We need a remotely operated drill that takes cores from the seabed, together with the cradle that launches and recovers it over the edge of our customers' survey ships. They now hire a drill ship for holes that are only 60 m deep. It has to drill 60 m in up to 3,500 m of water, in soft sediment and in rock, with cores at least 50 mm across and at least 40 kN on the bit. It lands on clay as soft as 6 kPa undrained strength, on slopes up to 10°.

The ship's 32 mm armoured umbilical carries the drill, 3,000 V for 55 kW, and fibre. Its winch lifts 10 t. Flushing water is 40 bar at the drill head. The deck gives 210 bar oil and 24 V. Stowed, everything must fit under a roll-back cover 3 m high and 3.3 m wide, reaching at most 7 m inboard of the deck edge. The launch frame's block hangs 6 m above the deck and works 1 to 4 m outboard. The deck is 4 m above the water, and the cradle should stay dry. M20 deck bolts stand in rows 160, 1,530, 3,100 and 4,650 mm inboard of the edge, at 300 and 710 mm either side of the centreline.

We'll build two a year, and I want each under €1.2 million in parts and labour, so no money goes into tooling. We're a steel fabricator with a decent machine shop. The press brake bends 3 m, and hollow section comes in 6 m bars. Buy in whatever the drilling and subsea trades already sell.

# The design

**What the water and the winch ask**

At 3,500 m the pressure is 1,025 × 9.81 × 3,500 = 35 MPa. A sealed 80 × 80 × 6 tube would see 35 × 68² / (2 × 6²), over 2,200 MPa, in its flat walls. So the hollow sections get flood holes, and motors, valves and transformer run in oil held just above sea pressure. The circuit boards stay dry, in a titanium housing 220 outside and 160 inside. Its hoop stress is 2 × 35 × 110² / (110² − 80²) = 149 MPa, against a yield of 275.

Weight has a floor as well as a ceiling. I design the feed for 50 kN, and the drill must not lift itself off the bottom. At 8.3 t, steel loses 13 % in the sea, which leaves 71 kN, so 21 kN still holds it down at full thrust.

**Sixty metres in short steps**

A drill that fits under the cover can add about 2.5 m at a time. Pulling the whole string for each core means handling 2 × (1 + … + 24) = 600 lengths. With a wireline, the string stays down and only the inner tube comes up, so I take that. I use H-size rods, 88.9 outside, because they are sold ready made. A 2,850 barrel and 23 rods make 60.35 m.

Each inner tube takes one of two ends. In sediment, a thin shoe leads the bit by 100 and cuts a 60 core. In rock, the bit cuts 63.5 and a split lifter breaks the core off.

The 24 string lengths and 24 inner tubes need 48 pockets. On one wheel, at the same pitch, their circle would be 1.6 m across and leave no room for the mast. Two wheels of 24, on circles of 800, fit either side of the drill axis in an octagonal cage 2,200 across. A swinging arm serves each.

**Feed, head and clamps**

A direct cylinder with 3.4 m of stroke would be over 6.8 m long extended, and the cage is 4.6 m. A 100/63 cylinder with 1.7 m of stroke moves a crosshead, and two 14 mm ropes on 250 mm pulleys double its travel. Pushing, it gives 165 kN / 2 = 82 kN, and a relief valve limits that. Pulling, it gives 99 / 2, just under 50 kN, less the weight of head and string.

The spindle runs in two opposed taper bearings. At 50 kN the bit needs about 0.4 × 50 × 0.040 = 0.8 kNm. A 500 Nm motor through 48:22 teeth gives 1.09.

The other drives:
- On its lowest layer the winch needs 5 kN × 59 mm = 295 Nm, from a 300 Nm motor. On a full drum it pulls about half as hard.
- A half-empty rod wheel, lying on deck, pulls round with about 342 kg × 9.81 × 0.255 m = 855 Nm. Its motor gives 1,000, its brake 1,500. Twelve full core tubes of 40 kg on one side would need 1,200, so they are unloaded from opposite sides in turn.
- An arm on a 10° slope needs about 30 Nm for a 40 kg tool, and has 300.
- Each clamp cylinder gives 60 kN. Breaking a joint at 3 kNm then needs a grip coefficient of about 0.5, so the jaws are toothed and hardened.

**Standing on clay**

Small pads would sink. Each of three folding legs carries a mat of 2,200 × 750, or 1.62 m² after its vents. The load is 71 / 4.87 = 14.6 kPa, and 25 kPa while the feed pulls its hardest. Clay of 6 kPa bears about 5.14 × 6 = 31.

With the legs at 110°, a foot asks 23.6 kN × 1.59 m = 38 kNm. Its cylinder gives 165 kN × 0.371 m = 61. While the feed pulls its hardest a foot asks 64, which the cylinder's check valve has to hold at 220 bar, 10 above its rating, so the pull must stay under 3 × 61 / 1.59 − 71 = 44 kN. Further out the cylinder's lever shrinks, and at 135° it would be 265 bar, so there the pull has to be limited further. At 135° the mats hang 923 below the base. A 10° slope across up to 4.4 m between feet needs about 780.

**Getting it over the edge**

Upright, the drill is 5.6 m tall, so it travels lying down. The cradle tilts it through 90° about a pivot 340 outboard of the deck edge. Tilted where it is stowed, its top would reach 6.6 m, above the block. I therefore slide it 3,690 outboard first, against two posts and a block, and its top then reaches 2.9 m. Taking the weight at the cage's middle, the slide also cuts the moment at the start of the tilt from 81 kN × 3.04 m = 248 kNm to about 53, the other way. On the way up it peaks at 112. Two 200/100 cylinders give 2 × 660 kN × 0.278 m = 367 kNm pushing from level, and about 300 pulling back from upright.

Level, the 125/90 slide cylinder meets little but friction. I size it to hold the drill upright as well, clear of the posts, which takes 81 kN plus the sled. Extended, it is 7.7 m between pins. A 90 mm rod of that length buckles at 112 kN, and the cylinder pushes 123 even with its pressure limited to 100 bar. Six bed ribs with 2 mm of play a side therefore guide the barrel. The 4.16 m beyond the last rib holds 386 kN.

**How it is made**

Two a year pays for no castings or dies. The frames are S355, sawn or laser-cut, welded and painted. Girders are butt-welded from two lengths because bars are 6 m, and each side trough comes in three pieces of 2,660 for the brake. Holes for the leg pins are bored in line after welding. The greased pins and the slide rails are stainless, and the cage slides on polyethylene strips that can be replaced. The gear case is milled from plate. Of what we make, only the electronics housing is titanium. Cylinders, motors, pumps, valves, rods, bit, connectors, lamps and cameras are bought.

**Lines, assembly and service**

The umbilical feeds the transformer and the 55 kW power pack. Two valve boxes serve the drill's cylinders and motors, most of them by a bundle of two hoses and a sensor lead. The head's three lines hang in a loop between the magazines. Zinc anodes and an earth lug sit on the mast.

The deck base comes first, then the cradle. Onto and into the welded cage go legs, clamps, feed, arms, loaded magazines and head, in that order. The crown closes it with 18 screws. Power units, electronics and lamps follow, and the finished drill is lowered onto the bed. For service, the umbilical's core, the feed ropes and the head's hoses are freed, the crown comes off and the head lifts out along its rails. The magazines follow once their drive pins are out and the drive deck is off.

**Check against the brief**

- Hole depth: missed by 0.25 m with the base 300 above the seabed, since the spindle stops 300 above the base (59.75 m). With the base let down, it reaches 60.05. On a slope it can't lie down, so the rods must be 15 longer, and barrel and inner tubes with them to hold the longer core, which adds 24 × 15 = 360.
- Core size: met, 60 and 63.5 mm.
- Sediment and rock: to be proved in drilling trials. The model has 12 tube ends for each, so a hole all in one needs 12 more.
- Thrust: met by the cylinder, 50 kN against 40. One 14 mm rope carries it all, and its strength and life are still to be checked.
- Power: missed at full load. 140 l/min at 210 bar is 49 kW; with the losses of pump and motor and 1 kW for the 24 V supply that takes about 60 kW, against 55, so the pump needs a power limiter, which at 210 bar leaves 140 × 54 / 59 = 128 l/min.
- 3,500 m: the housing's stresses hold on paper, 149 MPa in the wall and 1.24 × 35 × 80² / 50² = 111 in the caps, at most doubled at the connector holes; pressure test to come. Bought units must be ordered for this depth.
- 40 bar flushing: missed. The pump gives 40 bar at its own outlet, and the hose's loss comes off that. The pump must give that much more; the loss is to be measured at full flow.
- 6 kPa clay: to be tested. It bears 31 kPa against 25 if the feet share evenly, which a slope may upset, so their loads there come first.
- 10° slope: enough leg travel, but the feet swing about one axis only; to be tested, once the twist that hard ground puts into a leg is calculated.
- Winch: met at the surface, 8.3 t plus up to 0.5 t of cores. At 3,500 m it is missed: the drill weighs 7.2 t in water, and the umbilical, at about 2 kg a metre (to be checked), 7 t more. Can the ships get a winch and frame for some 15 t plus the swell's pull, and does the umbilical bear that? Until then the limit is (10 − 7.2 − 0.5) / 0.002 = 1,150 m in still water. A swell that adds a tenth to the load leaves (10 / 1.1 − 7.7) / 0.002, or about 700 m, so its pull must be known first, as must the clay's suction on the mats. The whole set is 14.3 t.
- Cover: met in height and width, 2.64 m and 2.94. The drill reaches 6.0 inboard, which leaves 1.0 for the umbilical's bend. What is its least radius? The step reaches 1.65 m to one side, so the cover has to stand a little off centre.
- Block: met. The upright bed reaches 5.4 m, and the umbilical stands 1.55 m outboard. The frame must carry the drill about 1.2 m further out, past the posts, before lowering it.
- Cradle dry: met in still water, 3.0 m below deck of the 4. Swell and roll can use up the last metre, so a sea limit for launching must be set.
- Deck bolts: places met, one sleeper on each row. Their pull, with the ship rolling, isn't worked out yet.
- Deck supply: met, with cylinders for 210 bar and three 1.2 A valves for 24 V.
- Price: not costed. Stock sections, bought units and the lack of tooling serve it, but quotes and hours must be added up before release.

Weak spots, of which I accept only the last for now:
- The clamp jaws touch a new rod with only 0.2 mm of stroke left, so a worn rod may slip. Their teeth must stand 5 mm further in, which still lets the 96 mm bit through.
- The leg pins bend hard while the string is pulled with 50 kN: 173 kN × 196 mm / 8 = 4.2 kNm, or about 670 MPa in a 40 mm pin, and their stainless steel yields at about 200. They must be of nickel-plated 34CrNiMo6, which yields at about 800. The notch of the grease port, near the middle, is not in that sum and must be added.
- The cage ring that the sled pushes is near yield if its load spreads evenly. Should it fail with the drill upright, 8.3 t drop onto the posts, so its tube must become a solid 80 × 80 bar, which doubles the section modulus from 41 to 85 cm³.
- Only one analogue sensor input is spare.

The first three need proof loads, the ring before the drill is first tilted and the other two before sea trials.

**Too heavy for the winch at full depth**

The changes asked for above are not yet in the model that follows. The ring holds up the drill's release for any tilt or lift, and the winch for anything below what the swell leaves of the 1,150 m. The rest can follow before sea trials.

design.py (build123d, millimetres) builds the pieces and their assembly, and ends with product, the parts list, where each made piece names the folder of its shop programs. Its other words: bodies: what moves as one, the first standing still; joins: how the copies of a body hold; joints: a tree, each at 0 in the pose drawn; stops: copies that meet at the end of a range; loops: pins that close a linkage; couples: gears, screws, belts and cables; followers: pushed along until they touch; springs: their two ends; cables: drawn only; order: each copy with the way it comes from, and how far; show: about six seconds of the product at work; stands: false if it is held, hung or bolted down; mounted: what a wall, door or bench holds; edge: stands at a table's edge; yearly: how many are made in a year; spec: the ratings, loads, sizes and flows of such a product; drives: what moves each axis; tools: tool points with their payload; tolerances: datums, sizes and fits that matter, by piece. Part 1 of 7:

FILE: design.py
"""Seafloor wireline coring drill, 60 m class, lying on its launch and recovery cradle.

x runs across the bed, y inboard along it, z up from the deck. The rig's own sizes are
measured from the middle of its base, with y along the drill axis.
"""

import math
from collections import namedtuple

from build123d import *


X, Y, Z = Vector(1, 0, 0), Vector(0, 1, 0), Vector(0, 0, 1)
SIDES = (-1, 1)
LOW = (Align.CENTER, Align.CENTER, Align.MIN)
HIGH = (Align.CENTER, Align.CENTER, Align.MAX)


def sin(a): return math.sin(math.radians(a))
def cos(a): return math.cos(math.radians(a))
def tan(a): return math.tan(math.radians(a))
def polar(r, a): return r * cos(a), r * sin(a)
def circle_of(r, count, first=0): return [polar(r, first + 360 * k / count) for k in range(count)]
def grid(xs, ys): return [(x, y) for x in xs for y in ys]
def both(v): return -v, v
def mirrored(points): return [(-x, y) for x, y in reversed(points)]


# ---------------------------------------------------------------- standard parts
PITCH = {3: 0.5, 4: 0.7, 5: 0.8, 6: 1, 8: 1.25, 10: 1.5, 12: 1.75, 16: 2, 20: 2.5}
CLEAR = {3: 3.4, 5: 5.5, 6: 6.6, 8: 9, 10: 11, 12: 13.5, 16: 17.5, 20: 22}
CAP_HEAD = {3: (5.5, 2.5), 5: (8.5, 4), 6: (10, 5), 8: (13, 6), 10: (16, 8), 12: (18, 10), 16: (24, 14)}  # ISO 4762: head, key
NUT = {8: (13, 6.8), 20: (30, 18)}  # ISO 4032: across flats, height
WASHER, LOCK_WASHER = (24, 13, 2.5), (18, 10.5, 0.9)  # ISO 7089 M12 and DIN 6798 A M10: outside, bore, thickness
Clip = namedtuple("Clip", "t groove slot width edge")  # DIN 471
CLIP = {16: Clip(1, 15.2, 1.1, 2.2, 2), 25: Clip(1.2, 23.9, 1.3, 3, 3), 40: Clip(1.75, 37.5, 1.85, 4.4, 4),
        80: Clip(2.5, 76.5, 2.65, 7.4, 6), 100: Clip(3, 96.5, 3.15, 9, 6)}
PIN_PLAY, END_PLAY, CUT_PLAY = 0.06, 0.5, 0.25  # off the pin; along it; on a laser-cut hole
BIG_PLAY = 0.35  # off the large pins, which run wet in composite bushes (b11)
TIGHT, TAPER_TIGHT = 0.012, 0.04  # interference of the ball bearings (k5; J7 in the case) and of the taper bearings (n6; P7 in the case)
PIN, BIG_PIN, PIN_HEAD = 40, 80, 7
PIN_HOLE = PIN + 0.04  # bored in line after welding
GREASE_THREAD, GREASE_PORT, NIPPLE_L = (10, 1), 4, 8  # a flush nipple in the head of each 40 pin
BUSH, BIG_BUSH = (PIN, 44, 60), (BIG_PIN, 85, 40)  # ISO 3547 wrapped bushes: bore, seat, length
VENT_D = 10  # flood hole of a closed tube

# ---------------------------------------------------------------- deck base
HALF = 1150  # half the cradle's width
PIVOT_Y, PIVOT_Z, PIVOT_R = 3160, 240, 120
SLEEPER = (200, 120, 8)  # width, height, wall
SLEEPER_YS = (3660, 5030, 6600, 8150)
DECK_BOLT_D, DECK_NUT_WAY, DECK_BOLT_XS = 22, 50, (-710, -300, 300, 710)  # the ship's M20 bolts hold the lower wall with washer plates
DECK_EDGE_Y = 3500
SIDE_BEAM = (120, 2 * PIVOT_R, 10)
SIDE_BEAM_X, SIDE_BEAM_Y, SIDE_BEAM_L = 1220, 3400, 4900
BASE_HALF, BASE_TOP = SIDE_BEAM_X + SIDE_BEAM[0] / 2, PIVOT_Z + PIVOT_R
PIVOT_LUG_X, PIVOT_LUG_T = 905, 100
INNER_BEAM_L, PIN_WAY = 1800, 90  # with the side beam it carries a tilt cylinder's thrust; the rear pin comes out through it
TILT_X, TILT_ANCHOR = 1030, (5000, 250)  # the tilt cylinders' plane and rear pin (y, z)
ANCHOR_LUG_T, ANCHOR_GAP, BRIDGE_GAP, BRIDGE_T = 30, 104, 100, 60
FENDER = (60, 5)  # square tube and wall
FENDER_Y, FENDER_L, FENDER_H, FENDER_R = 3440, 2000, 620, 240
STEP_W, STEP_Y, STEP_L, STEP_T, STEP_Z = 370, 5050, 1850, 8, 345
STEP_LEG = (60, 60, 5)
STAND_TOP, STAND_YS = (330, 340, 10), (7110, 7560)  # the seats of the two deck units, on the right side beam
STAND_HOLES = grid(both(140), both(150))
DECK_VALVES, DECK_VALVES_R, DECK_BOX_FOOT = (330, 260, 195), 85, 10
DECK_CONTROL, DECK_CONTROL_LID, STOP_H = (290, 270, 480), 55, 400  # a round housing: across its foot and its top, and high

# ---------------------------------------------------------------- cradle
PLATE = 10
BEAM_D, BEAM_LOW, BEAM_H = 265, 8, 295
HAUNCH_X, HAUNCH_Z, HAUNCH_TOP, HAUNCH_T, HAUNCH_R = 940, 460, 695, 8, 20
HAUNCH_FOOT = HAUNCH_X - (HAUNCH_Z - BEAM_H)  # the haunch rises at 45 degrees
SOCKET_X, SOCKET_H = 1060, 850
BEAM_HOLE_D, BEAM_HOLE_Z, BEAM_HOLE_X, BEAM_HOLE_PITCH = 100, 150, 265, 270
DRAIN, DRAIN_Z, DRAIN_XS = (90, 32), 35, (205, 865)
COVER, COVER_XS, COVER_GAP = (104, 72), (-1020, 0, 1020), 0.5  # the flush covers: across their round sides, and high
COVER_Z, COVER_HOLES = BEAM_LOW + COVER[1] / 2, grid(both(30), (-16, 22))
TREAD, TREAD_X, TREAD_HOLES = (630, 235, 4), 442, grid(both(285), both(90))
POST_X0, POST_X1, POST_D, POST_H, POST_TIP_X, POST_SHOULDER = 955, 1120, 200, 1425, 1055, 1265
POST_PIN, POST_PIN_AT = 40, (1020, 1303)
POST_LID = (105, 6)
LANDING_Y = PLATE + POST_D  # the rig's base lands on the posts and the block here
EAR_T = 20
BLOCK, BLOCK_H, BLOCK_PIN_Z = (200, 200, 10), 115, 375
CHORD, CHORD_ZS = (100, 150, 8), (180, 765)
TRUSS_X, TRUSS_END = HALF - CHORD[0] / 2, 3030
TRUSS_IN, TRUSS_LOW, TRUSS_TOP = HALF - CHORD[0], CHORD_ZS[0] - CHORD[1] / 2, CHORD_ZS[1] + CHORD[1] / 2
WEB_Z, WEB_H = CHORD_ZS[0] + CHORD[1] / 2, CHORD_ZS[1] - CHORD_ZS[0] - CHORD[1]
STRUT, STRUT_YS = (100, 100, 6), (1060, 2120)
DIAGONAL, DIAGONAL_ANGLE = (80, 80, 6), 54
DIAGONAL_FEET = ((340, 1), (1785, -1), (2250, 1))  # y of the lower end, and the way it leans
HINGE_BLOCK_TOP = 375
CRANK_T, CRANK_PIN = 40, (345, 230)  # the rod's pin, from the pivot
LIFT_LUG_Y, LIFT_LUG_T = 1090, 20
TRUSS_FOOT_Y, TRUSS_PAD = 1200, (140, 140, 12)
GIRDER, GIRDER_X = (120, 200, 10), 710
GIRDER_IN, GIRDER_OUT = GIRDER_X - GIRDER[0] / 2, GIRDER_X + GIRDER[0] / 2
GIRDER_LOW = SLEEPER[1]
GIRDER_TOP, BED_END = GIRDER_LOW + GIRDER[1], 8325
GIRDER_L = (BED_END - BEAM_D) / 2  # two lengths are butt-welded
BED_Z, BED_HALF = GIRDER_TOP + PLATE, 635
BED_SEAM, BED_SEAM_GAP, BED_REAR_END = 2960, 20, 3960
RIB_T, RIB_Y, RIB_PITCH = 12, 310, 630
RIB_YS = (*(RIB_Y + k * RIB_PITCH for k in (1, 2, 3, 4)), 3030, 3940)
OUTRIGGER = (200, 200, 10)
SLANT = 60  # the slants of the cage, and the guides that take them
TROUGH_X, TROUGH_IN, TROUGH_FLANGE, TROUGH_R = 740, 640, 105, 25
STRIP, STRIP_L, STRIP_Y = (70, 20), 2660, 300
STRIP_X, STRIP_UP = 685, 63  # middle of the flat strip, and of the sloping one up the slant
STRIP_HOLES, STRIP_SINK = [80 + 500 * k for k in range(6)], 3  # the screw heads lie below the running face
GUIDE_Y, GUIDE_W, GUIDE_FROM, GUIDE_L, GUIDE_T, GUIDE_TOP = 372, 64, 108, 420, 8, 790
GUIDE_HOLES = [(12 * (-1) ** k, 35 + 70 * k) for k in range(6)]

# ---------------------------------------------------------------- slide
RAIL = (50, 20)
SHOE, SHOE_SLOT, SHOE_PLAY = (60, 120, 60), 30, 0.5  # across, along, high
SHOE_HOLES = [(-13, y) for y in (-40, 0, 40)]
SLIDE_Z, BARREL_PLAY = 208, 4  # height of the slide cylinder; six bed ribs guide its barrel with this play, and keep it from buckling
SLED, SLED_Y, SLED_Z = (1260, 500, 20), 8010, 282
SLED_RAIL_Y, SLED_RAIL_L = 3990, 4310
FORK_GAP, FORK_T = 62, 20  # between the lugs and cheeks that take a 60 wide eye or pulley
FORK_GRIP = FORK_GAP + 2 * FORK_T
LUG_H = SLED_Z - SLIDE_Z
SLIDE_PIN_YS = (RIB_Y + RIB_T / 2 + LUG_H, 8100)
HORN_T, HORN_PLAY, HORN_HS = 25, 1, (90, 130, 200)  # its height in general, at its ends and at the lock
SLED_BEAM, SLED_BEAM_L, SLED_BEAM_Y, SLED_WAY = (40, 90), 1120, 8170, (370, 40)
ANCHOR_BLOCK, DIAPHRAGM_X = (100, 160), 45  # they lead the cylinder's force into the end beam
LOCK_D, LOCK_STROKE, LOCK_BODY, LOCK_HOLES = 32, 115, (90, 90, 190), grid(both(33), both(33))

# ---------------------------------------------------------------- cage
RIG_Y, RIG_Z = 3900, 1450
SLIDE_STROKE = RIG_Y - LANDING_Y
CAGE, CAGE_SIDE, CAGE_L = 1100, 450, 4600  # half its width, half its upright side, its straight length
CAGE_TOP = CAGE - (CAGE - CAGE_SIDE) * tan(90 - SLANT)
BAY = 90 - SLANT  # the upper legs point this far above the horizontal
FACE_S = CAGE * cos(BAY) + CAGE_SIDE * sin(BAY)  # from the middle to a slant
BAY_N = 215  # a leg's plane lies this far from the middle
RIM, FACE_T, BACK_T = 90, 10, 20
RIM_TUBE = (80, 100, 6)
BACK_Y = FACE_T + RIM_TUBE[1]
BASE_Y = BACK_Y + BACK_T
MAIN_IN, MAIN_OUT, MAIN_WEB_X = 180, 335, 267
SPOKE_NS, BAY_BAR_SS = ((-105, 20), (410, 535)), (733, 793)
SLOT_W, RIM_HOLE_D = 34, 12
MAIN_SLOTS = {230: ((895, 150), (582, 95), (446, 98), (305, 92), (-117, 154), (-326, 174), (-556, 165), (-788, 125)),
              303: ((543, 95), (405, 98), (270, 95), (-130, 127), (-331, 128), (-546, 117), (-716, 118), (-917, 114))}  # x: (z, length)
SPOKE_SLOTS = {-15: ((405, 85), (548, 90), (692, 85), (837, 88), (975, 78)), -72: ((410, 88), (552, 90), (695, 82), (840, 82), (972, 75)),
               500: ((676, 78), (818, 82), (962, 80)), 444: ((680, 78), (850, 78), (996, 78))}  # across: (along, length)
BORE_D, OPENING = 100, (140, 375, -237)  # the string's hole; the oblong opening and its height
MEMBER, SLANT_TUBE = (80, 80, 6), (40, 80, 5)
RING_YS = (960, 2600, 3960, 4500)
LATTICE_T, LATTICE_BORDER, LATTICE_BAR, LATTICE_ROWS, LATTICE_PITCH = 6, 100, (60, 30), 5, 400  # the flanks' gratings; the widths of their upright and lengthwise bars
CORNER_RAIL = (90, 8)  # on the upper slants; with a grating's border it forms the broad corner of the cage
FLANGE_T, DECK_T, DRIVE_DECK_T = 20, 12, 15
FLANGE_Y = CAGE_L - FLANGE_T
TOP_LUG_X, TOP_LUG_T = 560, 25
CROWN_H, CROWN_RUN, CROWN_TUBE, CROWN_PLATE = 620, 900, (76.1, 6), (720, 25)
CROWN_BASE_T, CROWN_BEAM, CROWN_BEAM_Z = 22, (110, 30), 345
CROWN_Y = CAGE_L + CROWN_BASE_T
CROWN_FEET = [(1010, 395), (640, 1000)]
CROWN_HOLES = [(sx * x, sz * z) for x, z in ((1060, 270), (1002, 540), (794, 900), (500, 1060)) for sx in SIDES for sz in SIDES] + [(x, 660) for x in both(220)]
SOCKET_HOLES, UMBILICAL_D = circle_of(100, 6), 32

# ---------------------------------------------------------------- legs
LEG_DEPTH, LEG_Y, LEG_RANGE = 130, 400, 135  # the hinge, in from the cage's face and up from its base; the range levels the rig on 15 degrees
LEG_ROD_PIN, LEG_ANCHOR, FOOT_PIN = (20, 500), (-240, 1750), (20, 1700)  # (outward, up) from the hinge
LEG_T, LEG_GAP, LEG_BACK, CHEEK_T, CHEEK_GAP = 15, 124, 90, 12, 174
LEG_HUB_D, LEG_WEB = 70, (120, 1530)
FOOT_PAD, FOOT_DROP, TOE = (300, 250, 12), 90, (25, 98)  # the leg's toe, from the foot's pin, stops the foot
MAT, MAT_R, MAT_VENT_D, MAT_VENTS = (2200, 750, 5), 60, 40, grid(range(-900, 901, 200), both(250))  # the foot is a mud mat; its vents break the suction as it lifts
MAT_DROP = FOOT_DROP + FOOT_PAD[2]
FOOT_RIB_T, FOOT_RIB_WAY, FOOT_RIB_HS = 8, 60, ((1080, 20), (500, 68), (60, 157))  # the foot's pin goes in through the way; the rib's heights, along it from the pin
UPPER_LEG_OUT = 20  # the upper legs stand this much further out, and their mats fold over the corner rails
LOWER_BRIDGE_L = 1440

# ---------------------------------------------------------------- mast and feed
DRILL_Z = 70  # the drill axis
COLUMN, COLUMN_X, COLUMN_Z = (80, 160, 8), 220, 395
COLUMN_IN, COLUMN_OUT = COLUMN_X - COLUMN[0] / 2, COLUMN_X + COLUMN[0] / 2
REAR_Y, REAR_RAIL_Z = 2260, 880
MAST_PLATE_T, MAST_PLATE_Z, PIPE_WAY, PIPE_PITCH = 12, 420, (155, 860), 25
FEED_STROKE, NOSE_Y = 3400, 3700  # the spindle's nose, with the head right up
ROPE_D, PULLEY_D, PULLEY_RIM, PULLEY_W = 14, 250, 270, 36
ROPE_Z = 420
FIXED_Z, MID_Z, FEED_Z, ANCHOR_Z = (ROPE_Z + k * PULLEY_D / 2 for k in (1, 2, 3, 4))
FIXED_YS, FEED_FOOT_Y, CROSSHEAD_Y, MOVING_UPS = (290, 4700), 230, 2220, (200, 480)
SUCTION_X = 113
STAY_Y, STAY = 2060, (170, 15)  # it keeps the feed cylinder from buckling
ROPE_LUG, ROPE_LUG_HOLE, ROPE_LUG_YS = (FORK_GAP, 145, 25), 110, (230, 4645)
CARRIAGE, CARRIAGE_H, CARRIAGE_SHOE_HS = (320, 620, 20), 270, (20, 520)  # heights from the spindle's nose
CARRIAGE_LUG_HS, CARRIAGE_WEB_T, SHEAR_BAR, SHEAR_BAR_L = (240, 495), 15, (20, 15), 200
WING_UPS, CARRIAGE_STOP = (150, 450), 40
MAST_RAIL_Y = NOSE_Y - FEED_STROKE + CARRIAGE_SHOE_HS[0] - SHOE[1] / 2 - CARRIAGE_STOP

# ---------------------------------------------------------------- power head; heights from the spindle's nose
ROD_D, ROD_BORE, ROD_L, ROD_PIN_D, ROD_PIN_L, ROD_LEAD = 88.9, 77.8, 2500, 83, 42, 25.4 / 3  # H-size wireline rod
ROD_THREAD = (0.8, 25)  # depth and length of its square thread
SPINDLE_D, SPINDLE_BORE, SPINDLE_L, GEAR_SEAT = 90, 70, 470, 100
TAPER = (90, 140, 32, 24)  # 32018: bore, outside, width, width of the cup
TAPER_HS = (280, 442)  # the backs of the two cups
SEAL, SEAL_H, WEEP_H = (90, 110, 8), 443, 456  # the oil seals; a weep hole lies above the upper one
SWIVEL_SEAL, SWIVEL_H = (90, 100, 8), 461  # it holds the flushing water
MODULE, GEAR_TEETH, PINION_TEETH, GEAR_H, GEAR_W, BACKLASH = 4, 48, 22, 322, 50, 0.2
CENTRES = MODULE * (GEAR_TEETH + PINION_TEETH) / 2
GEAR_ROOMS = [(x, MODULE * (teeth / 2 + 2)) for x, teeth in ((0, GEAR_TEETH), (CENTRES, PINION_TEETH))]
GEAR_KEY = (16, 10, 45, 6, 4.3)  # DIN 6885: width, height, length, depth in shaft and hub
LOW_BALL, TOP_BALL, LOW_BALL_H, TOP_BALL_H = (30, 62, 16), (50, 80, 16), 288, 420  # 6206 and 6010
CASE_R, CASE_BACK, CASE_HS, CASE_ROOM = 126, 220, (274, 363, 472), (304, 418)
CASE_SCREWS = [polar(115, a) for a in (100, 150, 210, 260)] + [(180, y) for y in both(52)] + [(95, y) for y in both(105)]
CASE_DOWELS, DOWEL_SLIP = [polar(115, 180), (135, 100)], 10.1  # they are tight in the lower half, and slip into the upper
TOOLING_D, TOOLING_HOLES = 9, [polar(115, a) for a in both(125)] + [(165, y) for y in both(110)]  # hold the halves on the mill
CASE_MOUNTS = grid(both(100), (322, 425))
RETAINER_D, RETAINER_T, RETAINER_HOLES = 184, 18, circle_of(81, 6, 30)
OIL_PORT, OIL_X, OIL_HS = (13.157, 1.337), 20, (315, 400)  # G 1/4: the drain, and the line from the compensator
COVER_D, COVER_TOP, COVER_FLANGE, COVER_SCREWS = 116, 636, (156, 14), circle_of(68, 8, 22.5)
COVER_RING, COVER_RING_SEAT = (102, 3), (108, 2.25)  # an O-ring's bore and cord; its seat's diameter and depth
RETAINER_RING, RETAINER_RING_SEAT = (140, 2), (145.4, 1.5)
COVER_TOP_HOLES, INLET_H, INLET = circle_of(44, 4, 45), 549, (20.955, 1.814)  # G 1/2
MOTOR_FOOT, PILOT_H = 15, 6
MOTOR_SHAFT, MOTOR_PILOT, MOTOR_HOLES = 32, 101.6, [(0, y) for y in both(73)]  # SAE B two-bolt flange
WINCH_SHAFT, WINCH_PILOT, WINCH_MOTOR_HOLES = 25, 82.5, [(0, y) for y in both(53.2)]  # SAE A two-bolt flange
WINCH_X, WINCH_H, WINCH_GAP, WINCH_T = 105, 1232, 124, 15  # the narrow drum stands 550 from its sheave: at a fleet angle under 2 degrees the rope spools by itself
WINCH_BUSH = (WINCH_SHAFT, 28, WINCH_T)
DRUM_D, DRUM_FLANGE, DRUM_W, WIRE_D, WIRE_OUT = 114, 246, 36, 4, 75000  # HMPE rope, 17 kN
SHEAVE_D, SHEAVE_H, GUIDE_SHEAVE_H, SHEAVE_PIN, SHEAVE_GAP, SHEAVE_GRIP = 40, 718, 682, 16, 14, 26
KEEPER_T, KEEPER_GAP = 12, 1
GALLOWS_POST, GALLOWS_H, GALLOWS_ARM, GALLOWS_T = 40, 797, 32, 20

# ---------------------------------------------------------------- catcher; heights from its mouth
CATCHER_H, CATCHER_D = 100, 62
SEAT_THREAD, SADDLE_THREAD, PIPE_THREAD = 48, 52, 34  # all of 1.5 pitch
STEM_D, STEM_BORE, STEM_TOP, BALL_D, BALL_H, BALL_R = 25.4, 16, 50, 6, 37, 9.8
BALL_PLAY = 1.5  # a freed ball moves out this far
BALL_SEATS, BALL_HOLES = range(0, 360, 60), ((BALL_D - 0.4, 6), (BALL_D + 0.1, 4))  # diameter and depth: the lip between them keeps each ball from falling in
FERRULE_D, SKIRT_D, FERRULE_H, FERRULE_TOP, SKIRT_TOP, SPRING_TOP = 30, 38, 34, 100, 54, 82
GUIDE_TUBE_TOP, PUSH_H, PUSH_SHOULDER, PUSH_D, TANG_D, SET_DOWN = 137, 106, 127, 24, 20, 25
# The latch works like a ballpoint pen: at each set-down the push rod's teeth press the ferrule below the key's slanted tip, and turn it on by one
# tooth. The key then lands in turn on a tooth's root, which holds the ferrule down over the balls, and in a groove, which lets it rise and free them.
TEETH, TOOTH_H, TOOTH_SLOPE, TOOTH_WALL, PUSH_WALL, ROOT_R = 8, 8, 36, 2.5, -3.5, 1.5
TOOTH_GAP = [(5, TOOTH_WALL), (-TOOTH_H, TOOTH_WALL), (5, TOOTH_WALL - (TOOTH_H + 5) / tan(TOOTH_SLOPE))]  # of the ferrule, from the side: along and across, from its top
TOOTH_CUTS = [[(-6, 20), (TOOTH_H, 20), (TOOTH_H, PUSH_WALL), (-6, PUSH_WALL)],  # of the push rod, from its lower end
              [*[(h, PUSH_WALL - h / tan(TOOTH_SLOPE)) for h in (-6, TOOTH_H)], (TOOTH_H, -20), (-6, -20)]]
WEIGHT_H, WEIGHT_TOP, CROSS_BOLT_H, SADDLE_TOP, PIPE_TOP = 162, 430, 175, 445, 490
CENTRING_D, CENTRING_FLATS = SPINDLE_BORE - 0.8, 60  # the corners of a hexagon on the connecting pipe run in the spindle; the water passes its flats
PLUG_H, PLUG_STOP, PLUG_D, PLUG_TOP, PLUG_STROKE = 467, 482, 25, 515, 5
KEY_W, KEY_DEPTH, KEY_FROM, KEY_TO = 4, 17, 86, 124

# ---------------------------------------------------------------- magazines and manipulators
MAGAZINE_X, MAGAZINE_Z, TOOL_R, POCKETS, FENCE_R = 570, -280, 400, 24, 450
CORE_TUBE_D, CORE_TUBE_L, CORE_D, BIT_D, BIT_BORE = 73, 2900, 60, 96, 63.5  # the shoe cuts the core in sediment, the H-size bit in rock
LANDING_H, SPEAR_L = 2700, 54  # the inner tube hangs on a ring in the outer barrel
SEDIMENT_TUBES, SEAT_SLOT = 12, 68  # the others are set up for rock; both kinds hang by their cones in the slots of the tube seat
NOTCH_FLARE = (60, 5)  # a disc's notches widen outward, for the arms take the tools out along an arc
TOOL_Y, TOOL_PLAY = 700, 6
SPINE, SPINE_Y, SPINE_L = (139.7, 8), 230, 3670
DISC_R, DISC_T, DIVIDER_R, DIVIDER_T, DIVIDER_YS = 440, 12, 405, 10, (1090, 2540)
CLIP_RING_T, CLIP_RING_HOLES, BARB = 12, circle_of(315, 6, 37.5), 0.8
LIMITER = (12, 20, 3)  # a headed sleeve takes the screw's force past the plastic: outside, head, height of the head
JOURNAL_D, JOURNAL_SEAT, JOURNAL_L = 60, 80, 70
INDEX_SHAFT, INDEX_PILOT, INDEX_PIN, INDEX_PIN_Y, INDEX_HOLES = 50, 70, 16, 3985, circle_of(95, 4, 45)
TAB, TAB_HOLES, TAB_SIDE, TAB_LOW = (100, 120, 15), [(-20, y) for y in both(30)], (1000, 70), (360, -1000)
ARM_R, ARM_CLEAR = 400, 13
ARM_SHAFT, ARM_SHAFT_Y, ARM_SHAFT_L = (50, 10), 1060, 1600
ARM_YS, ARM_T, ARM_GAP = {-1: (1350, 2200), 1: (1500, 2350)}, 10, 40
SWING_PIN, SWING_PIN_Y, SWING_HOLES, STUB_HOLES = 10, 2630, circle_of(58, 4, 45), circle_of(36, 3, 90)
GRIP_STROKE, GRIP_V, GRIP_FACE, GRIP_BODY, GRIP_HOLES = 30, 88, 312, (90, 60, ARM_GAP), [(-70, -21), (-20, 21)]
JAW_FACE, BLADE, FINGER_BLADE = ARM_R - ROD_D / 2 - 5, 8, 11
TONGUE, JAW_PLAY, JAW_GUIDE = (85, 104, 126), 0.5, (150, 8)  # the jaw's tongue (length, from, to) runs between the finger and the guide
ARM_TIP, ARM_TOP = ARM_R + 65, 135

# ---------------------------------------------------------------- inner tube; heights from the bit's face, as it hangs in the barrel
RELIEF = 4  # behind the tools' threads
TUBE_BORE, TUBE_THREAD, TUBE_PIN, TUBE_H, RUN = 66, (68, 2), 20, 90, 2500
TUBE_TOP, BASKET_H, BASKET_L, LINER = TUBE_H + RUN, TUBE_H - RELIEF, 30, (65.5, 1.5)
# Each tube takes either end. For sediment: liner, basket and a shoe whose thin nose leads the bit. For rock: a lifter in its case, which ends behind the bit's throat.
END_THREAD, NOSE_D, SHOE_LEAD = (70, 1.5), 62.5, 100
THROAT_H, SEAT_ANGLE, SEAT_GAP = 15, 30, 4  # the flush passes between the cone behind the bit's throat and the cone of either end
LIFTER_BORE, LIFTER_TIP_H, LIFTER_TAPER, LIFTER_TAPER_H = BIT_BORE + 1, 21, 3, 52
LIFTER_H, LIFTER_L, LIFTER_SLIT = 58, 25, 4
NECK_D, VENT, VENT_BALL, VENT_SEAT, VENT_ROOM, VENT_PORT_H = 48, 10, 16, 2608, 20, 2622  # the water above the core leaves past a ball, which keeps the flush out
SWIVEL_D, SWIVEL_FOOT, SWIVEL_SCREW_H, SWIVEL_TOP, THRUST_WASHER = 30, 2632, 2648, 2666, (48, 30.2, 2)
SWIVEL_SCREWS = range(0, 360, 120)  # their tips run in the stem's groove, and take the pull that breaks a rock core
COLLAR_D, COLLAR_H, COLLAR_T, BYPASS_D, BYPASS_HOLES = 76.5, LANDING_H, 15, 10, circle_of(30.5, 6)  # the flush passes the landing ring through these
# Two dogs swing on one pin. The spearhead's pin runs in their slanted slots: set down, it spreads them under the roof of the barrel's recess,
# where the thrust on the shoe presses them further out; pulled by the catcher, it folds them in, and then lifts the tube.
DOG_T, DOG_PIN, DOG_PIN_L, DOG_H, DOG_NOSE, DOG_FOLD, DOG_SLOT = 10, 12, 45, 2738, (42.2, 33, 45), 9, (20.6, 2719)  # the nose: out, from, to; the body's slot: width, foot
DOG_EYE = DOG_PIN + 0.2  # it stays free after the quench
DOG_SPRING_UP = 30  # a spring lies in a notch of both dogs, and spreads them
CAM_PIN, CAM_UP, SPEAR_LIFT, LIFT_HOLE = 8, 62, 14, 23
LIFT_HOLE_H = DOG_H + CAM_UP + SPEAR_LIFT + (CAM_PIN - LIFT_HOLE) / 2  # the pin lifts the body by the top of this hole
CAM_ENDS = Vector(0, CAM_UP), Vector(polar(CAM_UP + SPEAR_LIFT, 90 - DOG_FOLD))
CAM_WAY = CAM_ENDS[1] - CAM_ENDS[0]
BODY_TOP, SPEAR_CASE = 2826, (60, 2788)  # the spearhead's case: diameter, lower edge

# ---------------------------------------------------------------- outer barrel; heights from the bit's face
BARREL_THREAD, BARREL_PIN, BARREL_H, BARREL_TOP = (ROD_D, 1.5), 40, 60, LANDING_H - 40
LANDING_RING, COUPLING_D, RECESS_D, RECESS_L = (82, 74), 94, 87, 30
BOX_D, BOX_H, BOX_THREAD_L, BOX_GROOVE = ROD_PIN_D + 0.2, 2850, 36, 4.5
RECESS_TOP = DOG_H + DOG_NOSE[2] + 5  # the noses rise as they fold

# ---------------------------------------------------------------- clamps
CLAMP_PLATE, CLAMP_LID_T, CLAMP_BORE, CLAMP_GAP, CLAMP_PITCH = (560, 200, 20), 22, 124, 100, 250
CLAMP_OPEN, CLAMP_STROKE, CLAMP_JAW_W, CLAMP_JAW_BACK = 60, 18, 110, 122
JAW_ROOT, JAW_TEETH = CLAMP_OPEN / cos(30), range(11, 50, 8)  # the teeth lie on a vee of 120 degrees
CLAMP_FACE, CLAMP_BODY, CLAMP_HOLES = 130, (140, 130, CLAMP_GAP), grid((-115, -25), both(48))
CLAMP_BAR = (240, 40, 90)  # lower than the cylinders, which alone carry the lid
TURN_D, TURN_RING, TURN_HOLES, TURN_LIFT = 160, (200, 60), circle_of(90, 4, 45), 2  # the upper clamp rises with the thread that it opens
BREAKOUT_ARM, BREAKOUT_ANCHOR, BREAKOUT_Y, BREAKOUT_RANGE, BREAKOUT_PIN = 240, (240, -330), 345, 30, 25

# ---------------------------------------------------------------- power and electrics
UNIT_X, UNIT_Z, SKID_T, CAN_Z, COMPENSATOR_Z = COLUMN_OUT + MAST_PLATE_T, 870, 18, 878, 800
EARTH_AT, EARTH_LUG_T = (1030, 800), 4
Skid = namedtuple("Skid", "side y length")
POWER_PACK, WATER_PUMP, TRANSFORMER = Skid(1, 1800, 1400), Skid(-1, 1600, 900), Skid(1, 560, 740)
VALVE_BOXES = [Skid(s, 3200, 800) for s in SIDES]
PUMP_INLET, PUMP_AXIS, CHANGEOVER, CHANGEOVER_AT = -410, 143, (140, 70, 90), (-150, 55, 270)
COMPENSATOR_AT, COMPENSATOR_HOLES, COMPENSATOR_Y = (-612, -690), [(x, 0) for x in both(118)], 4270
ANODE_YS, ANODE_Z, ANODE_HOLES = (2100, 3750), 520, [(x, 0) for x in both(150)]
STRAINER_AT, STRAINER_HOLES, STRAINER_D, STRAINER_L = (-755, -28), [(x, 0) for x in both(122)], (270, 215), 230  # across its lid and its head
STRAINER_BOWL = (200, 120, 400)  # across its top and its tip, and its length from the head's axis
ACCUMULATOR_AT, ACCUMULATOR_HOLES, ACCUMULATOR_D = (780, -75), [(x, 0) for x in both(95)], 130  # along and across the lower spoke
LAMP_AT, LAMP_HOLES, LAMP_PITCH, LAMP_D = (570, -205), [(x, 78) for x in both(50)], 135, 112
CAMERA_AT, CAMERA_HOLES, CAMERA_BAR, CAMERA_GUARD = (770, -590), [(x, 0) for x in both(62)], 64, (170, 190, 95)
JUNCTION_AT, JUNCTION_HOLES, GLANDS, GLAND_D = (0, 425), grid(both(150), (-150, 250)), [*grid(both(110), both(50)), (-145, 0)], 30
CAN_D, CAN_BORE, CAN_L, CAN_Y, CAP_T, CAP_SPIGOT = 220, 160, 420, 320, 30, 20
CAN_SCREWS, CAN_PLUGS, PLUG_THREAD = circle_of(98, 6), circle_of(58, 7), 16
POWER_PLUG, JUNCTION_PLUG, FIBRE_PLUG, BOARD_PLUGS = 0, 2, 5, (1, 6, 4, 3)  # their places on the cap; each valve board has a connector of its own
SADDLE, SADDLE_YS, SADDLE_HOLE_X, STRAP_EAR = (280, 125, 25), (400, 640), 124, 50
TRAY, TRAY_FOOT, TRAY_R, TRAY_HOLES, TRAY_HOLE_Z = (370, 120, 3), 26, 4, both(35), 17
BOARD, BOARD_XS, STANDOFF_H = (160, 100, 1.6), {1: (-108, -280), -1: (-98, -270)}, 8
BOARD_HOLES = grid(both(75), both(45))
BOARD_COILS, BOARD_SUPPLY, BOARD_BUS = (14, 35.5), (-71, 30), (55, -42)  # where a board's leads are plugged in
MULTIPLEXER, LONG_STANDOFF_H = (130, 70, 14), 30  # the shield on its card, which stands over the last valve board

# ---------------------------------------------------------------- hydraulic cylinders
Ram = namedtuple("Ram", "bore rod tube closed stroke pin neck foot_w eye_w")
TILT_LENGTH = math.dist(TILT_ANCHOR, (PIVOT_Y + CRANK_PIN[0], PIVOT_Z + CRANK_PIN[1]))
LEG_LENGTH = math.dist(LEG_ANCHOR, LEG_ROD_PIN)
BREAKOUT_LENGTH = math.dist(BREAKOUT_ANCHOR, (BREAKOUT_ARM, DRILL_Z))
TILT_RAM = Ram(200, 100, 230, TILT_LENGTH, 590, BIG_PIN, 110, ANCHOR_GAP - 2, 120)
SLIDE_RAM = Ram(125, 90, 140, SLIDE_PIN_YS[1] - SLIDE_PIN_YS[0] - SLIDE_STROKE, SLIDE_STROKE, PIN, 70, FORK_GAP - 2, FORK_GAP - 2)
LEG_RAM = Ram(100, 63, 118, LEG_LENGTH, 925, PIN, 70, CHEEK_GAP - 2, LEG_GAP - 2)
FEED_RAM = Ram(100, 63, 118, CROSSHEAD_Y - FEED_FOOT_Y, FEED_STROKE / 2, PIN, 65, FORK_GAP - 2, FORK_GAP - 2)
SUCTION_RAM = FEED_RAM._replace(bore=85, rod=40, tube=102)
BREAKOUT_RAM = Ram(40, 25, 50, BREAKOUT_LENGTH, 125, BREAKOUT_PIN, 40, 30, 30)
CLEVIS_THROAT = 190

# The manipulator's pivot lies where its arm reaches the drill axis, and leaves a pocket along the magazine's radius.
_span = math.hypot(MAGAZINE_X, MAGAZINE_Z - DRILL_Z)
_tangent = math.hypot(ARM_R, TOOL_R)
_bearing = math.degrees(math.atan2(MAGAZINE_Z - DRILL_Z, MAGAZINE_X) + math.acos((ARM_R**2 + _span**2 - _tangent**2) / (2 * ARM_R * _span)))
ARM_X, ARM_Z = ARM_R * cos(_bearing), DRILL_Z + ARM_R * sin(_bearing)
POCKET_ANGLE = math.degrees(math.atan2(MAGAZINE_Z - ARM_Z, MAGAZINE_X - ARM_X) - math.atan2(TOOL_R, ARM_R))  # of the arm, at the pocket
ARM_SWING = POCKET_ANGLE - (_bearing - 180)


# ================================================================ features and stock shapes
def outline(points, mode=Mode.ADD):
    """A polygon in the open sketch, whichever way round its points run."""
    turn = sum(a[0] * b[1] - a[1] * b[0] for a, b in zip(points, [*points[1:], points[0]]))
    Polygon(*(points if turn > 0 else points[::-1]), align=None, mode=mode)


def holes(points, d):
    with Locations(*points):
        Circle(d / 2, mode=Mode.SUBTRACT)


def slot(centre, length, width, angle=0):
    with Locations(centre):
        SlotOverall(length, width, rotation=angle, mode=Mode.SUBTRACT)


def at(origin, z=Z, x=X):
    """The place whose z and x point these ways."""
    return Plane(origin, x_dir=x, z_dir=z).location


def drill(places, d, depth, point=True):
    """Holes in the open part, each along -z of its place."""
    with Locations(*places):
        Cylinder(d / 2, depth, align=HIGH, mode=Mode.SUBTRACT)
    if point:
        with Locations(*[p * Pos(0, 0, -depth) for p in places]):
            Cone(0, d / 2, d / 2 * tan(31), align=HIGH, mode=Mode.SUBTRACT)


def tap(places, d, depth, pitch=None):
    """Blind threads, drilled three pitches deeper."""
    pitch = pitch or PITCH[d]
    drill(places, round((d - pitch) * 20) / 20, depth + 3 * pitch)
    drill(places, d, depth, point=False)


def countersink(places, d, sunk=0):
    """Seats for ISO 10642 heads."""
    r = 1.12 * d + sunk
    with Locations(*places):
        Cone(CLEAR[d] / 2, r, r - CLEAR[d] / 2, align=HIGH, mode=Mode.SUBTRACT)


def on_top(points, z): return [Pos(x, y, z) for x, y in points]
def beneath(points, z=0): return [at((x, y, z), -Z) for x, y in points]
def round_about(r, z, angles): return [at((*polar(r, a), z), (*polar(1, a), 0), Z) for a in angles]


def spin(profile):
    """Revolves (diameter, z) points about z, in the open part."""
    with BuildSketch(Plane.XZ, mode=Mode.PRIVATE) as section:
        outline([(d / 2, z) for d, z in profile])
    revolve(section.sketch, Axis.Z)


def turned(profile):
    with BuildPart() as piece:
        spin(profile)
    return piece.part


def sleeve(outside, bore, length, edge=0.5):
    e = edge
    return turned([(bore + 2 * e, 0), (outside - 2 * e, 0), (outside, e), (outside, length - e), (outside - 2 * e, length), (bore + 2 * e, length), (bore, length - e), (bore, e)])


def capsule(d, length, radius):
    """A round body on z = 0 with both ends rounded."""
    with BuildPart() as body:
        Cylinder(d / 2, length, align=LOW)
        fillet(body.edges().filter_by(GeomType.CIRCLE), radius)
    return body.part


def flat(length, width, t, points=(), d=0, radius=0):
    """A rectangular plate about its middle."""
    with BuildPart() as plate:
        with BuildSketch():
            RectangleRounded(length, width, radius) if radius else Rectangle(length, width)
            if points:
                holes(points, d)
        extrude(amount=t)
    return plate.part


def flat_bar(section, length):
    with BuildPart() as bar:
        with BuildSketch():
            Rectangle(*section)
        extrude(amount=length)
    return bar.part


def mitre(length, start, end):
    """Saws the ends of the open part: each cut moves along z by tan(angle) x."""
    split(bisect_by=Plane((0, 0, 0), z_dir=(-sin(start), 0, cos(start))), keep=Keep.TOP)
    split(bisect_by=Plane((0, 0, length), z_dir=(-sin(end), 0, cos(end))), keep=Keep.BOTTOM)


def box_tube(section, length, start=0, end=0, vent=-Y):
    """A hollow section along z, with flood holes in the wall that faces vent."""
    w, h, wall = section
    with BuildPart() as tube:
        with BuildSketch(Plane.XY.offset(-w)):
            RectangleRounded(w, h, 1.5 * wall)
            RectangleRounded(w - 2 * wall, h - 2 * wall, wall / 2, mode=Mode.SUBTRACT)
        extrude(amount=length + 2 * w)
        mitre(length, start, end)
        if vent:
            out = vent * (w / 2 if vent.X else h / 2)
            drill([at(out + Z * z, vent, Z) for z in ((150, length - 150) if length > 1500 else (length / 2,))], VENT_D, wall + 1, point=False)
    return tube.part


def round_tube(section, length, start=0, end=0):
    d, wall = section
    with BuildPart() as tube:
        with BuildSketch(Plane.XY.offset(-d)):
            Circle(d / 2)
            Circle(d / 2 - wall, mode=Mode.SUBTRACT)
        extrude(amount=length + 2 * d)
        mitre(length, start, end)
    return tube.part


def bent_plate(base, flange, angle, t, radius, length):
    """A plate with one bend: its inner faces meet on the y axis, the base lies toward -x and the flange rises toward +x."""
    with BuildPart() as plate:
        with BuildSketch(Plane.XZ) as section:
            tip = polar(flange, angle)
            outline([(-base, 0), (0, 0), tip, (tip[0] + t * sin(angle), tip[1] - t * cos(angle)), (t * tan(angle / 2), -t), (-base, -t)])
            for corner, r in (((0, 0, 0), radius), ((t * tan(angle / 2), -t, 0), radius + t)):
                fillet(section.vertices().sort_by_distance(corner)[0], r)
        extrude(amount=length / 2, both=True)
    return plate.part


def eye_lug(foot, height, r, hole, t):
    """A lug with its hole at the origin and its foot at y = -height."""
    with BuildPart() as lug:
        with BuildSketch():
            Circle(r)
            outline([(foot[0], -height), (foot[1], -height), polar(r, 20), polar(r, 160)])
            holes([(0, 0)], hole)
        extrude(amount=t)
    return lug.part


def headed_pin(d, grip):
    """Its head stands on z = 0, and a circlip sits under the grip."""
    clip, shank, head = CLIP[d], d - (BIG_PLAY if d == BIG_PIN else PIN_PLAY), 3 if d < 20 else PIN_HEAD
    groove = -grip - END_PLAY
    end = groove - clip.slot - clip.edge
    e, collar = (0.5, d + 5) if d < 20 else (1, d + 8)
    return turned([(0, end), (shank - 2 * e, end), (shank, end + e), (shank, groove - clip.slot), (clip.groove, groove - clip.slot), (clip.groove, groove),
                   (shank, groove), (shank, 0), (collar, 0), (collar, head - e), (collar - 2 * e, head), (0, head)])


def grease_way(grip):
    """Place, direction, diameter and depth of a pin's bore, and of the port that leads from it to the bush."""
    port = min(grip / 2, 80)
    return [((0, 0, PIN_HEAD), -Z, GREASE_THREAD[0] - GREASE_THREAD[1], PIN_HEAD + port + 4), (((PIN - PIN_PLAY) / 2, 0, -port), -X, GREASE_PORT, PIN / 2 - 2)]


def greased_pin(grip, bushed=None):
    """bushed is the part of the grip, from the head, in whose middle the bush lies."""
    with BuildPart() as pin:
        add(headed_pin(PIN, grip))
        for start, way, d, depth in grease_way(bushed or grip):
            drill([at(start, -way, Y)], d, depth)
        drill([Pos(0, 0, PIN_HEAD)], GREASE_THREAD[0], NIPPLE_L + 3, point=False)
    return pin.part


def make_grease_nipple():
    return turned([(0, -NIPPLE_L), (GREASE_THREAD[0], -NIPPLE_L), (GREASE_THREAD[0], 0), (7, 0), (2, -2), (0, -2)])


def gear_teeth(teeth):
    """The section of an involute spur gear of 20 degrees, with a tooth on +x."""
    pitch = MODULE * teeth / 2
    base, tip, root = pitch * cos(20), pitch + MODULE, pitch - 1.25 * MODULE

    def half(r):
        a = math.acos(min(base / r, 1))
        return math.degrees((math.pi * MODULE / 2 - BACKLASH) / (2 * pitch) + tan(20) - math.radians(20) - math.tan(a) + a)

    start, step = max(base, root), 360 / teeth
    radii = [start + (tip - start) * (k / 6) ** 1.5 for k in range(7)]
    with BuildSketch() as gap:
        with BuildLine():
            for a, s in ((0, 1), (step, -1)):
                Spline(*[polar(r, a + s * half(r)) for r in radii])
                if start > root:
                    Line(polar(root, a + s * half(root)), polar(start, a + s * half(start)))
            Line(polar(tip, half(tip)), polar(tip, step - half(tip)))
            ThreePointArc(polar(root, half(root)), polar(root, step / 2), polar(root, step - half(root)))
        make_face()
        fillet(gap.vertices().filter_by(lambda v: math.hypot(v.X, v.Y) < root + 0.01), MODULE * (0.5 if start > root else 0.3))
    tooth = [*gap.edges().sort_by_distance((0, 0, 0))[:-1], Edge.make_three_point_arc(polar(tip, -half(tip)), polar(tip, 0), polar(tip, half(tip)))]
    return Sketch([Face(Wire([edge.rotate(Axis.Z, k * step) for k in range(teeth) for edge in tooth]))])


# ================================================================ bought standard parts
def hex_socket(z, key, depth):
    with BuildSketch(Plane.XY.offset(z), mode=Mode.PRIVATE) as socket:
        RegularPolygon(key / 2, 6, major_radius=False)
    extrude(socket.sketch.moved(Pos(0, 0, z - socket.sketch.center().Z)), amount=-depth, mode=Mode.SUBTRACT)


def make_cap_screw(d, length):
    head, key = CAP_HEAD[d]
    with BuildPart() as screw:
        spin([(0, -length), (d, -length), (d, 0), (head, 0), (head, d), (0, d)])
        hex_socket(d, key, 0.55 * d)
    return screw.part


def make_countersunk_screw(d, length):
    with BuildPart() as screw:
        spin([(0, -length), (d, -length), (d, -0.62 * d), (2.24 * d, 0), (0, 0)])
        hex_socket(0, 0.625 * d, 0.44 * d)
    return screw.part


def make_button_screw(d, length):
    with BuildPart() as screw:
        spin([(0, -length), (d, -length), (d, 0), (1.75 * d, 0), (1.75 * d, 0.1 * d), (1.35 * d, 0.38 * d), (0.8 * d, 0.55 * d), (0, 0.55 * d)])
        hex_socket(0.55 * d, 0.625 * d, 0.32 * d)
    return screw.part


def make_nut(d):
    with BuildPart() as nut:
        with BuildSketch():
            RegularPolygon(NUT[d][0] / 2, 6, major_radius=False)
            holes([(0, 0)], d)
        extrude(amount=NUT[d][1])
    return nut.part


def make_washer(size):
    with BuildPart() as washer:
        with BuildSketch():
            Circle(size[0] / 2)
            holes([(0, 0)], size[1])
        extrude(amount=size[2])
    return washer.part


def make_limiter():
    outside, head, h = LIMITER
    return turned([(CLEAR[8], -CLIP_RING_T), (outside, -CLIP_RING_T), (outside, 0), (head, 0), (head, h), (CLEAR[8], h)])


def make_dowel(d, length):
    e = d / 10
    return turned([(0, 0), (d - 2 * e, 0), (d, e), (d, length - e), (d - 2 * e, length), (0, length)])


def make_circlip(d):
    clip = CLIP[d]
    with BuildPart() as ring:
        with BuildSketch():
            with Locations((0, 0.2 * clip.width)):
                Circle(clip.groove / 2 + 0.8 * clip.width)
            Circle(clip.groove / 2, mode=Mode.SUBTRACT)
            Rectangle(0.14 * d, d, align=(Align.CENTER, Align.MAX), mode=Mode.SUBTRACT)
        extrude(amount=clip.t)
    return ring.part


def make_wrapped_bush(size):
    return sleeve(size[1], size[0], size[2], 0.4)


def make_o_ring(bore, cord):
    with BuildPart() as ring:
        Torus((bore + cord) / 2, cord / 2)
    return ring.part


def make_ball(d):
    with BuildPart() as ball:
        Sphere(d / 2)
    return ball.part


def make_parallel_key():
    with BuildPart() as key:
        with BuildSketch():
            SlotOverall(GEAR_KEY[2], GEAR_KEY[0])
        extrude(amount=GEAR_KEY[1])
    return key.part


def make_shaft_seal():
    """Its lip presses on the spindle."""
    d, outside, w = SEAL
    lip = d - 0.3
    return turned([(d + 5, 0), (outside - 1.5, 0), (outside, 1), (outside, w), (outside - 5, w), (outside - 5, 2.5), (d + 7, 2.5), (d + 7, w - 0.5), (d + 5, w - 0.5), (lip, w - 2.5), (lip, w - 4), (d + 5, 2.5)])

def make_swivel_seal():
    """The water's pressure spreads its two lips."""
    d, outside, w = SWIVEL_SEAL
    lip = d - 1
    return turned([(d + 0.4, 0), (outside, 0), (outside, w), (outside - 3, w), (outside - 3, 4), (d + 3, 4), (d + 3, w - 1), (d + 1, w - 1), (lip, w - 2), (lip, w - 4), (d + 0.4, 3)])


def make_taper_cup():
    _, outside, _, w = TAPER
    return turned([(outside - 21, 0), (outside - 3, 0), (outside, 1.5), (outside, w), (outside - 8, w)])


def make_taper_cone():
    bore, outside, t, w = TAPER  # the cone with its rollers and cage
    return turned([(bore, 1), (bore + 12, 1), (bore + 12, 3), (outside - 21.1 + 13 * 3 / w, 3), (outside - 8.1, w), (bore + 22, t - 3), (bore + 22, t), (bore + 3, t), (bore, t - 1.5)])


def make_ball_bearing_outer(size):
    bore, outside, w = size
    step, mid = (outside - bore) / 5, (outside + bore) / 2
    return turned([(outside - step, 0), (outside, 0), (outside, w), (outside - step, w), (outside - step, w - 1), (mid + 0.04, w - 1), (mid + 0.04, 0.7 * w + 0.02), (mid + step + 0.04, 0.7 * w + 0.02),
                   (mid + step + 0.04, 0.3 * w - 0.02), (mid + 0.04, 0.3 * w - 0.02), (mid + 0.04, 1), (outside - step, 1)])


def make_ball_bearing_inner(size):
    bore, outside, w = size
    step, mid = (outside - bore) / 5, (outside + bore) / 2
    return turned([(bore, 0), (bore + step, 0), (bore + step, 1), (mid, 1), (mid, 0.3 * w), (mid + step, 0.3 * w), (mid + step, 0.7 * w), (mid, 0.7 * w), (mid, w - 1), (bore + step, w - 1), (bore + step, w), (bore, w)])


# ================================================================ bought hydraulics
def rod_along_x(d, x0, x1, mode=Mode.ADD):
    with Locations(at((x0, 0, 0), X, Y)):
        Cylinder(d / 2, x1 - x0, align=LOW, mode=mode)


def ram_room(ram):
    """Where the bore begins, the piston's length, and where the barrel ends."""
    start, piston = ram.neck + 0.3 * ram.bore, 0.5 * ram.bore
    return start, piston, start + piston + ram.stroke + 0.55 * ram.bore


def ram_eye(ram, width, reach):
    Cylinder(ram.pin + 2, width)
    with Locations((reach / 2, 0, 0)):
        Box(abs(reach), 1.5 * ram.pin, min(width, max(ram.rod, 0.6 * ram.tube)))
    Cylinder(ram.pin / 2 + 0.05, width, mode=Mode.SUBTRACT)


def make_ram_barrel(ram):
    """Its pin lies along z at the origin, and the rod leaves along +x."""
    start, piston, front = ram_room(ram)
    with BuildPart() as barrel:
        ram_eye(ram, ram.foot_w, ram.neck)
        rod_along_x(ram.tube, ram.neck, front)
        rod_along_x(ram.bore, start, start + piston + ram.stroke, Mode.SUBTRACT)
        rod_along_x(ram.rod + 0.1, start + piston, front, Mode.SUBTRACT)
    return barrel.part


def make_ram_rod(ram, fork=0):
    """Its pin lies along z at the origin; fork is the gap of a clevis end."""
    start, piston, _ = ram_room(ram)
    reach = CLEVIS_THROAT + 50 if fork else ram.neck - 10
    with BuildPart() as rod:
        ram_eye(ram, ram.eye_w, -reach)
        if fork:
            Box(2 * CLEVIS_THROAT, 2 * CLEVIS_THROAT, fork, mode=Mode.SUBTRACT)
        rod_along_x(ram.rod, start - ram.closed, -reach)
        rod_along_x(ram.bore - 0.1, start - ram.closed, start - ram.closed + piston)
    return rod.part


def make_block_cylinder(body, bore, rod, stroke, points, d):
    """The rod leaves its face at the origin along +x; its screws pass along z."""
    with BuildPart() as block:
        Box(*body, align=(Align.MAX, Align.CENTER, Align.CENTER))
        chamfer(block.edges().filter_by(Axis.X), 3)
        rod_along_x(bore, -40 - stroke, -20, Mode.SUBTRACT)
        rod_along_x(rod + 0.1, -20, 0, Mode.SUBTRACT)
        drill(on_top(points, body[2] / 2), CLEAR[d], body[2], point=False)
    return block.part


def make_block_rod(bore, rod, stroke, out, d):
    with BuildPart() as piston:
        rod_along_x(bore - 0.1, -40 - stroke, -20 - stroke)
        rod_along_x(rod, -20 - stroke, out)
        drill([at((out, 0, 0), X, Y)], d, 2.5 * d, point=False)
    return piston.part


def make_lock_cylinder():
    with BuildPart() as block:
        with BuildSketch():
            RectangleRounded(*LOCK_BODY[:2], 8)
            holes(LOCK_HOLES, CLEAR[10])
        extrude(amount=15)
        Cylinder(32, LOCK_BODY[2], align=LOW)
        drill(beneath([(0, 0)]), LOCK_D + 0.1, 20, point=False)
        drill(beneath([(0, 0)], 20), 50, 25 + LOCK_STROKE, point=False)
    return block.part


def make_lock_bolt():
    tip = -(2 * HORN_T + 2 * HORN_PLAY + MEMBER[0]) - 2
    return turned([(0, tip), (LOCK_D - 8, tip), (LOCK_D, tip + 6), (LOCK_D, 20), (49.9, 20), (49.9, 45), (0, 45)])


def make_motor_case(flange, points, d, body, shaft, pilot):
    """A hydraulic motor or actuator that stands on z = 0; body is its (diameter, top) steps."""
    with BuildPart() as case:
        with BuildSketch():
            SlotOverall(*flange, rotation=90) if flange[0] > flange[1] else Circle(flange[0] / 2)
            holes(points, CLEAR[d])
        extrude(amount=MOTOR_FOOT)
        Cylinder(pilot / 2, PILOT_H, align=HIGH)
        for across_, top in body:
            Cylinder(across_ / 2, top, align=LOW)
        with Locations((0, 0, body[-1][1])):
            Box(0.8 * body[-1][0], 0.55 * body[-1][0], 20, align=LOW)  # port block
        drill(beneath([(0, 0)], -PILOT_H), shaft + 0.1, PILOT_H + 20, point=False)
        drill(beneath([(0, 0)], 20), shaft + 12.1, 30.1, point=False)
    return case.part


def make_motor_shaft(d, length, pin=None, key=None):
    """Its output: pin is (diameter, depth) of a cross hole along x, key (width, height, from, to) of a key on +x."""
    with BuildPart() as shaft:
        spin([(0, -length), (d - 2.05, -length), (d - 0.05, 1 - length), (d - 0.05, 20.05), (d + 12, 20.05), (d + 12, 50.05), (0, 50.05)])
        if pin:
            drill([at((d / 2, 0, -pin[1]), X, Y)], pin[0], d, point=False)
        if key:
            with Locations((d / 2, 0, -key[2])):
                Box(2 * key[1], key[0] - 0.05, key[3] - key[2], align=HIGH)
    return shaft.part


def make_rope_stud():
    """A swaged stud: its M20 thread runs 45 to each side of the origin, and the rope leaves along +z."""
    return turned([(0, -45), (20, -45), (20, 45), (26, 48), (26, 105), (18, 115), (0, 115)])


# ================================================================ deck base
def make_sleeper():
    with BuildPart() as sleeper:
        add(box_tube(SLEEPER, 2 * BASE_HALF, vent=None))
        for way, d in ((Y, DECK_NUT_WAY), (-Y, DECK_BOLT_D)):
            drill([at(way * SLEEPER[1] / 2 + Z * (BASE_HALF + x), way) for x in DECK_BOLT_XS], d, SLEEPER[2] + 1, point=False)
    return sleeper.part


def make_side_beam():
    return box_tube(SIDE_BEAM, SIDE_BEAM_L)


def make_inner_beam():
    with BuildPart() as beam:
        add(box_tube(SIDE_BEAM, INNER_BEAM_L, vent=None))
        drill([at((SIDE_BEAM[0] / 2, TILT_ANCHOR[1] - PIVOT_Z, TILT_ANCHOR[0] - SIDE_BEAM_Y), X, Y)], PIN_WAY, SIDE_BEAM[0], point=False)
    return beam.part


def make_anchor_bridge():
    return flat(BASE_HALF - SIDE_BEAM[0] - PIVOT_LUG_X, SIDE_BEAM[1], BRIDGE_T)
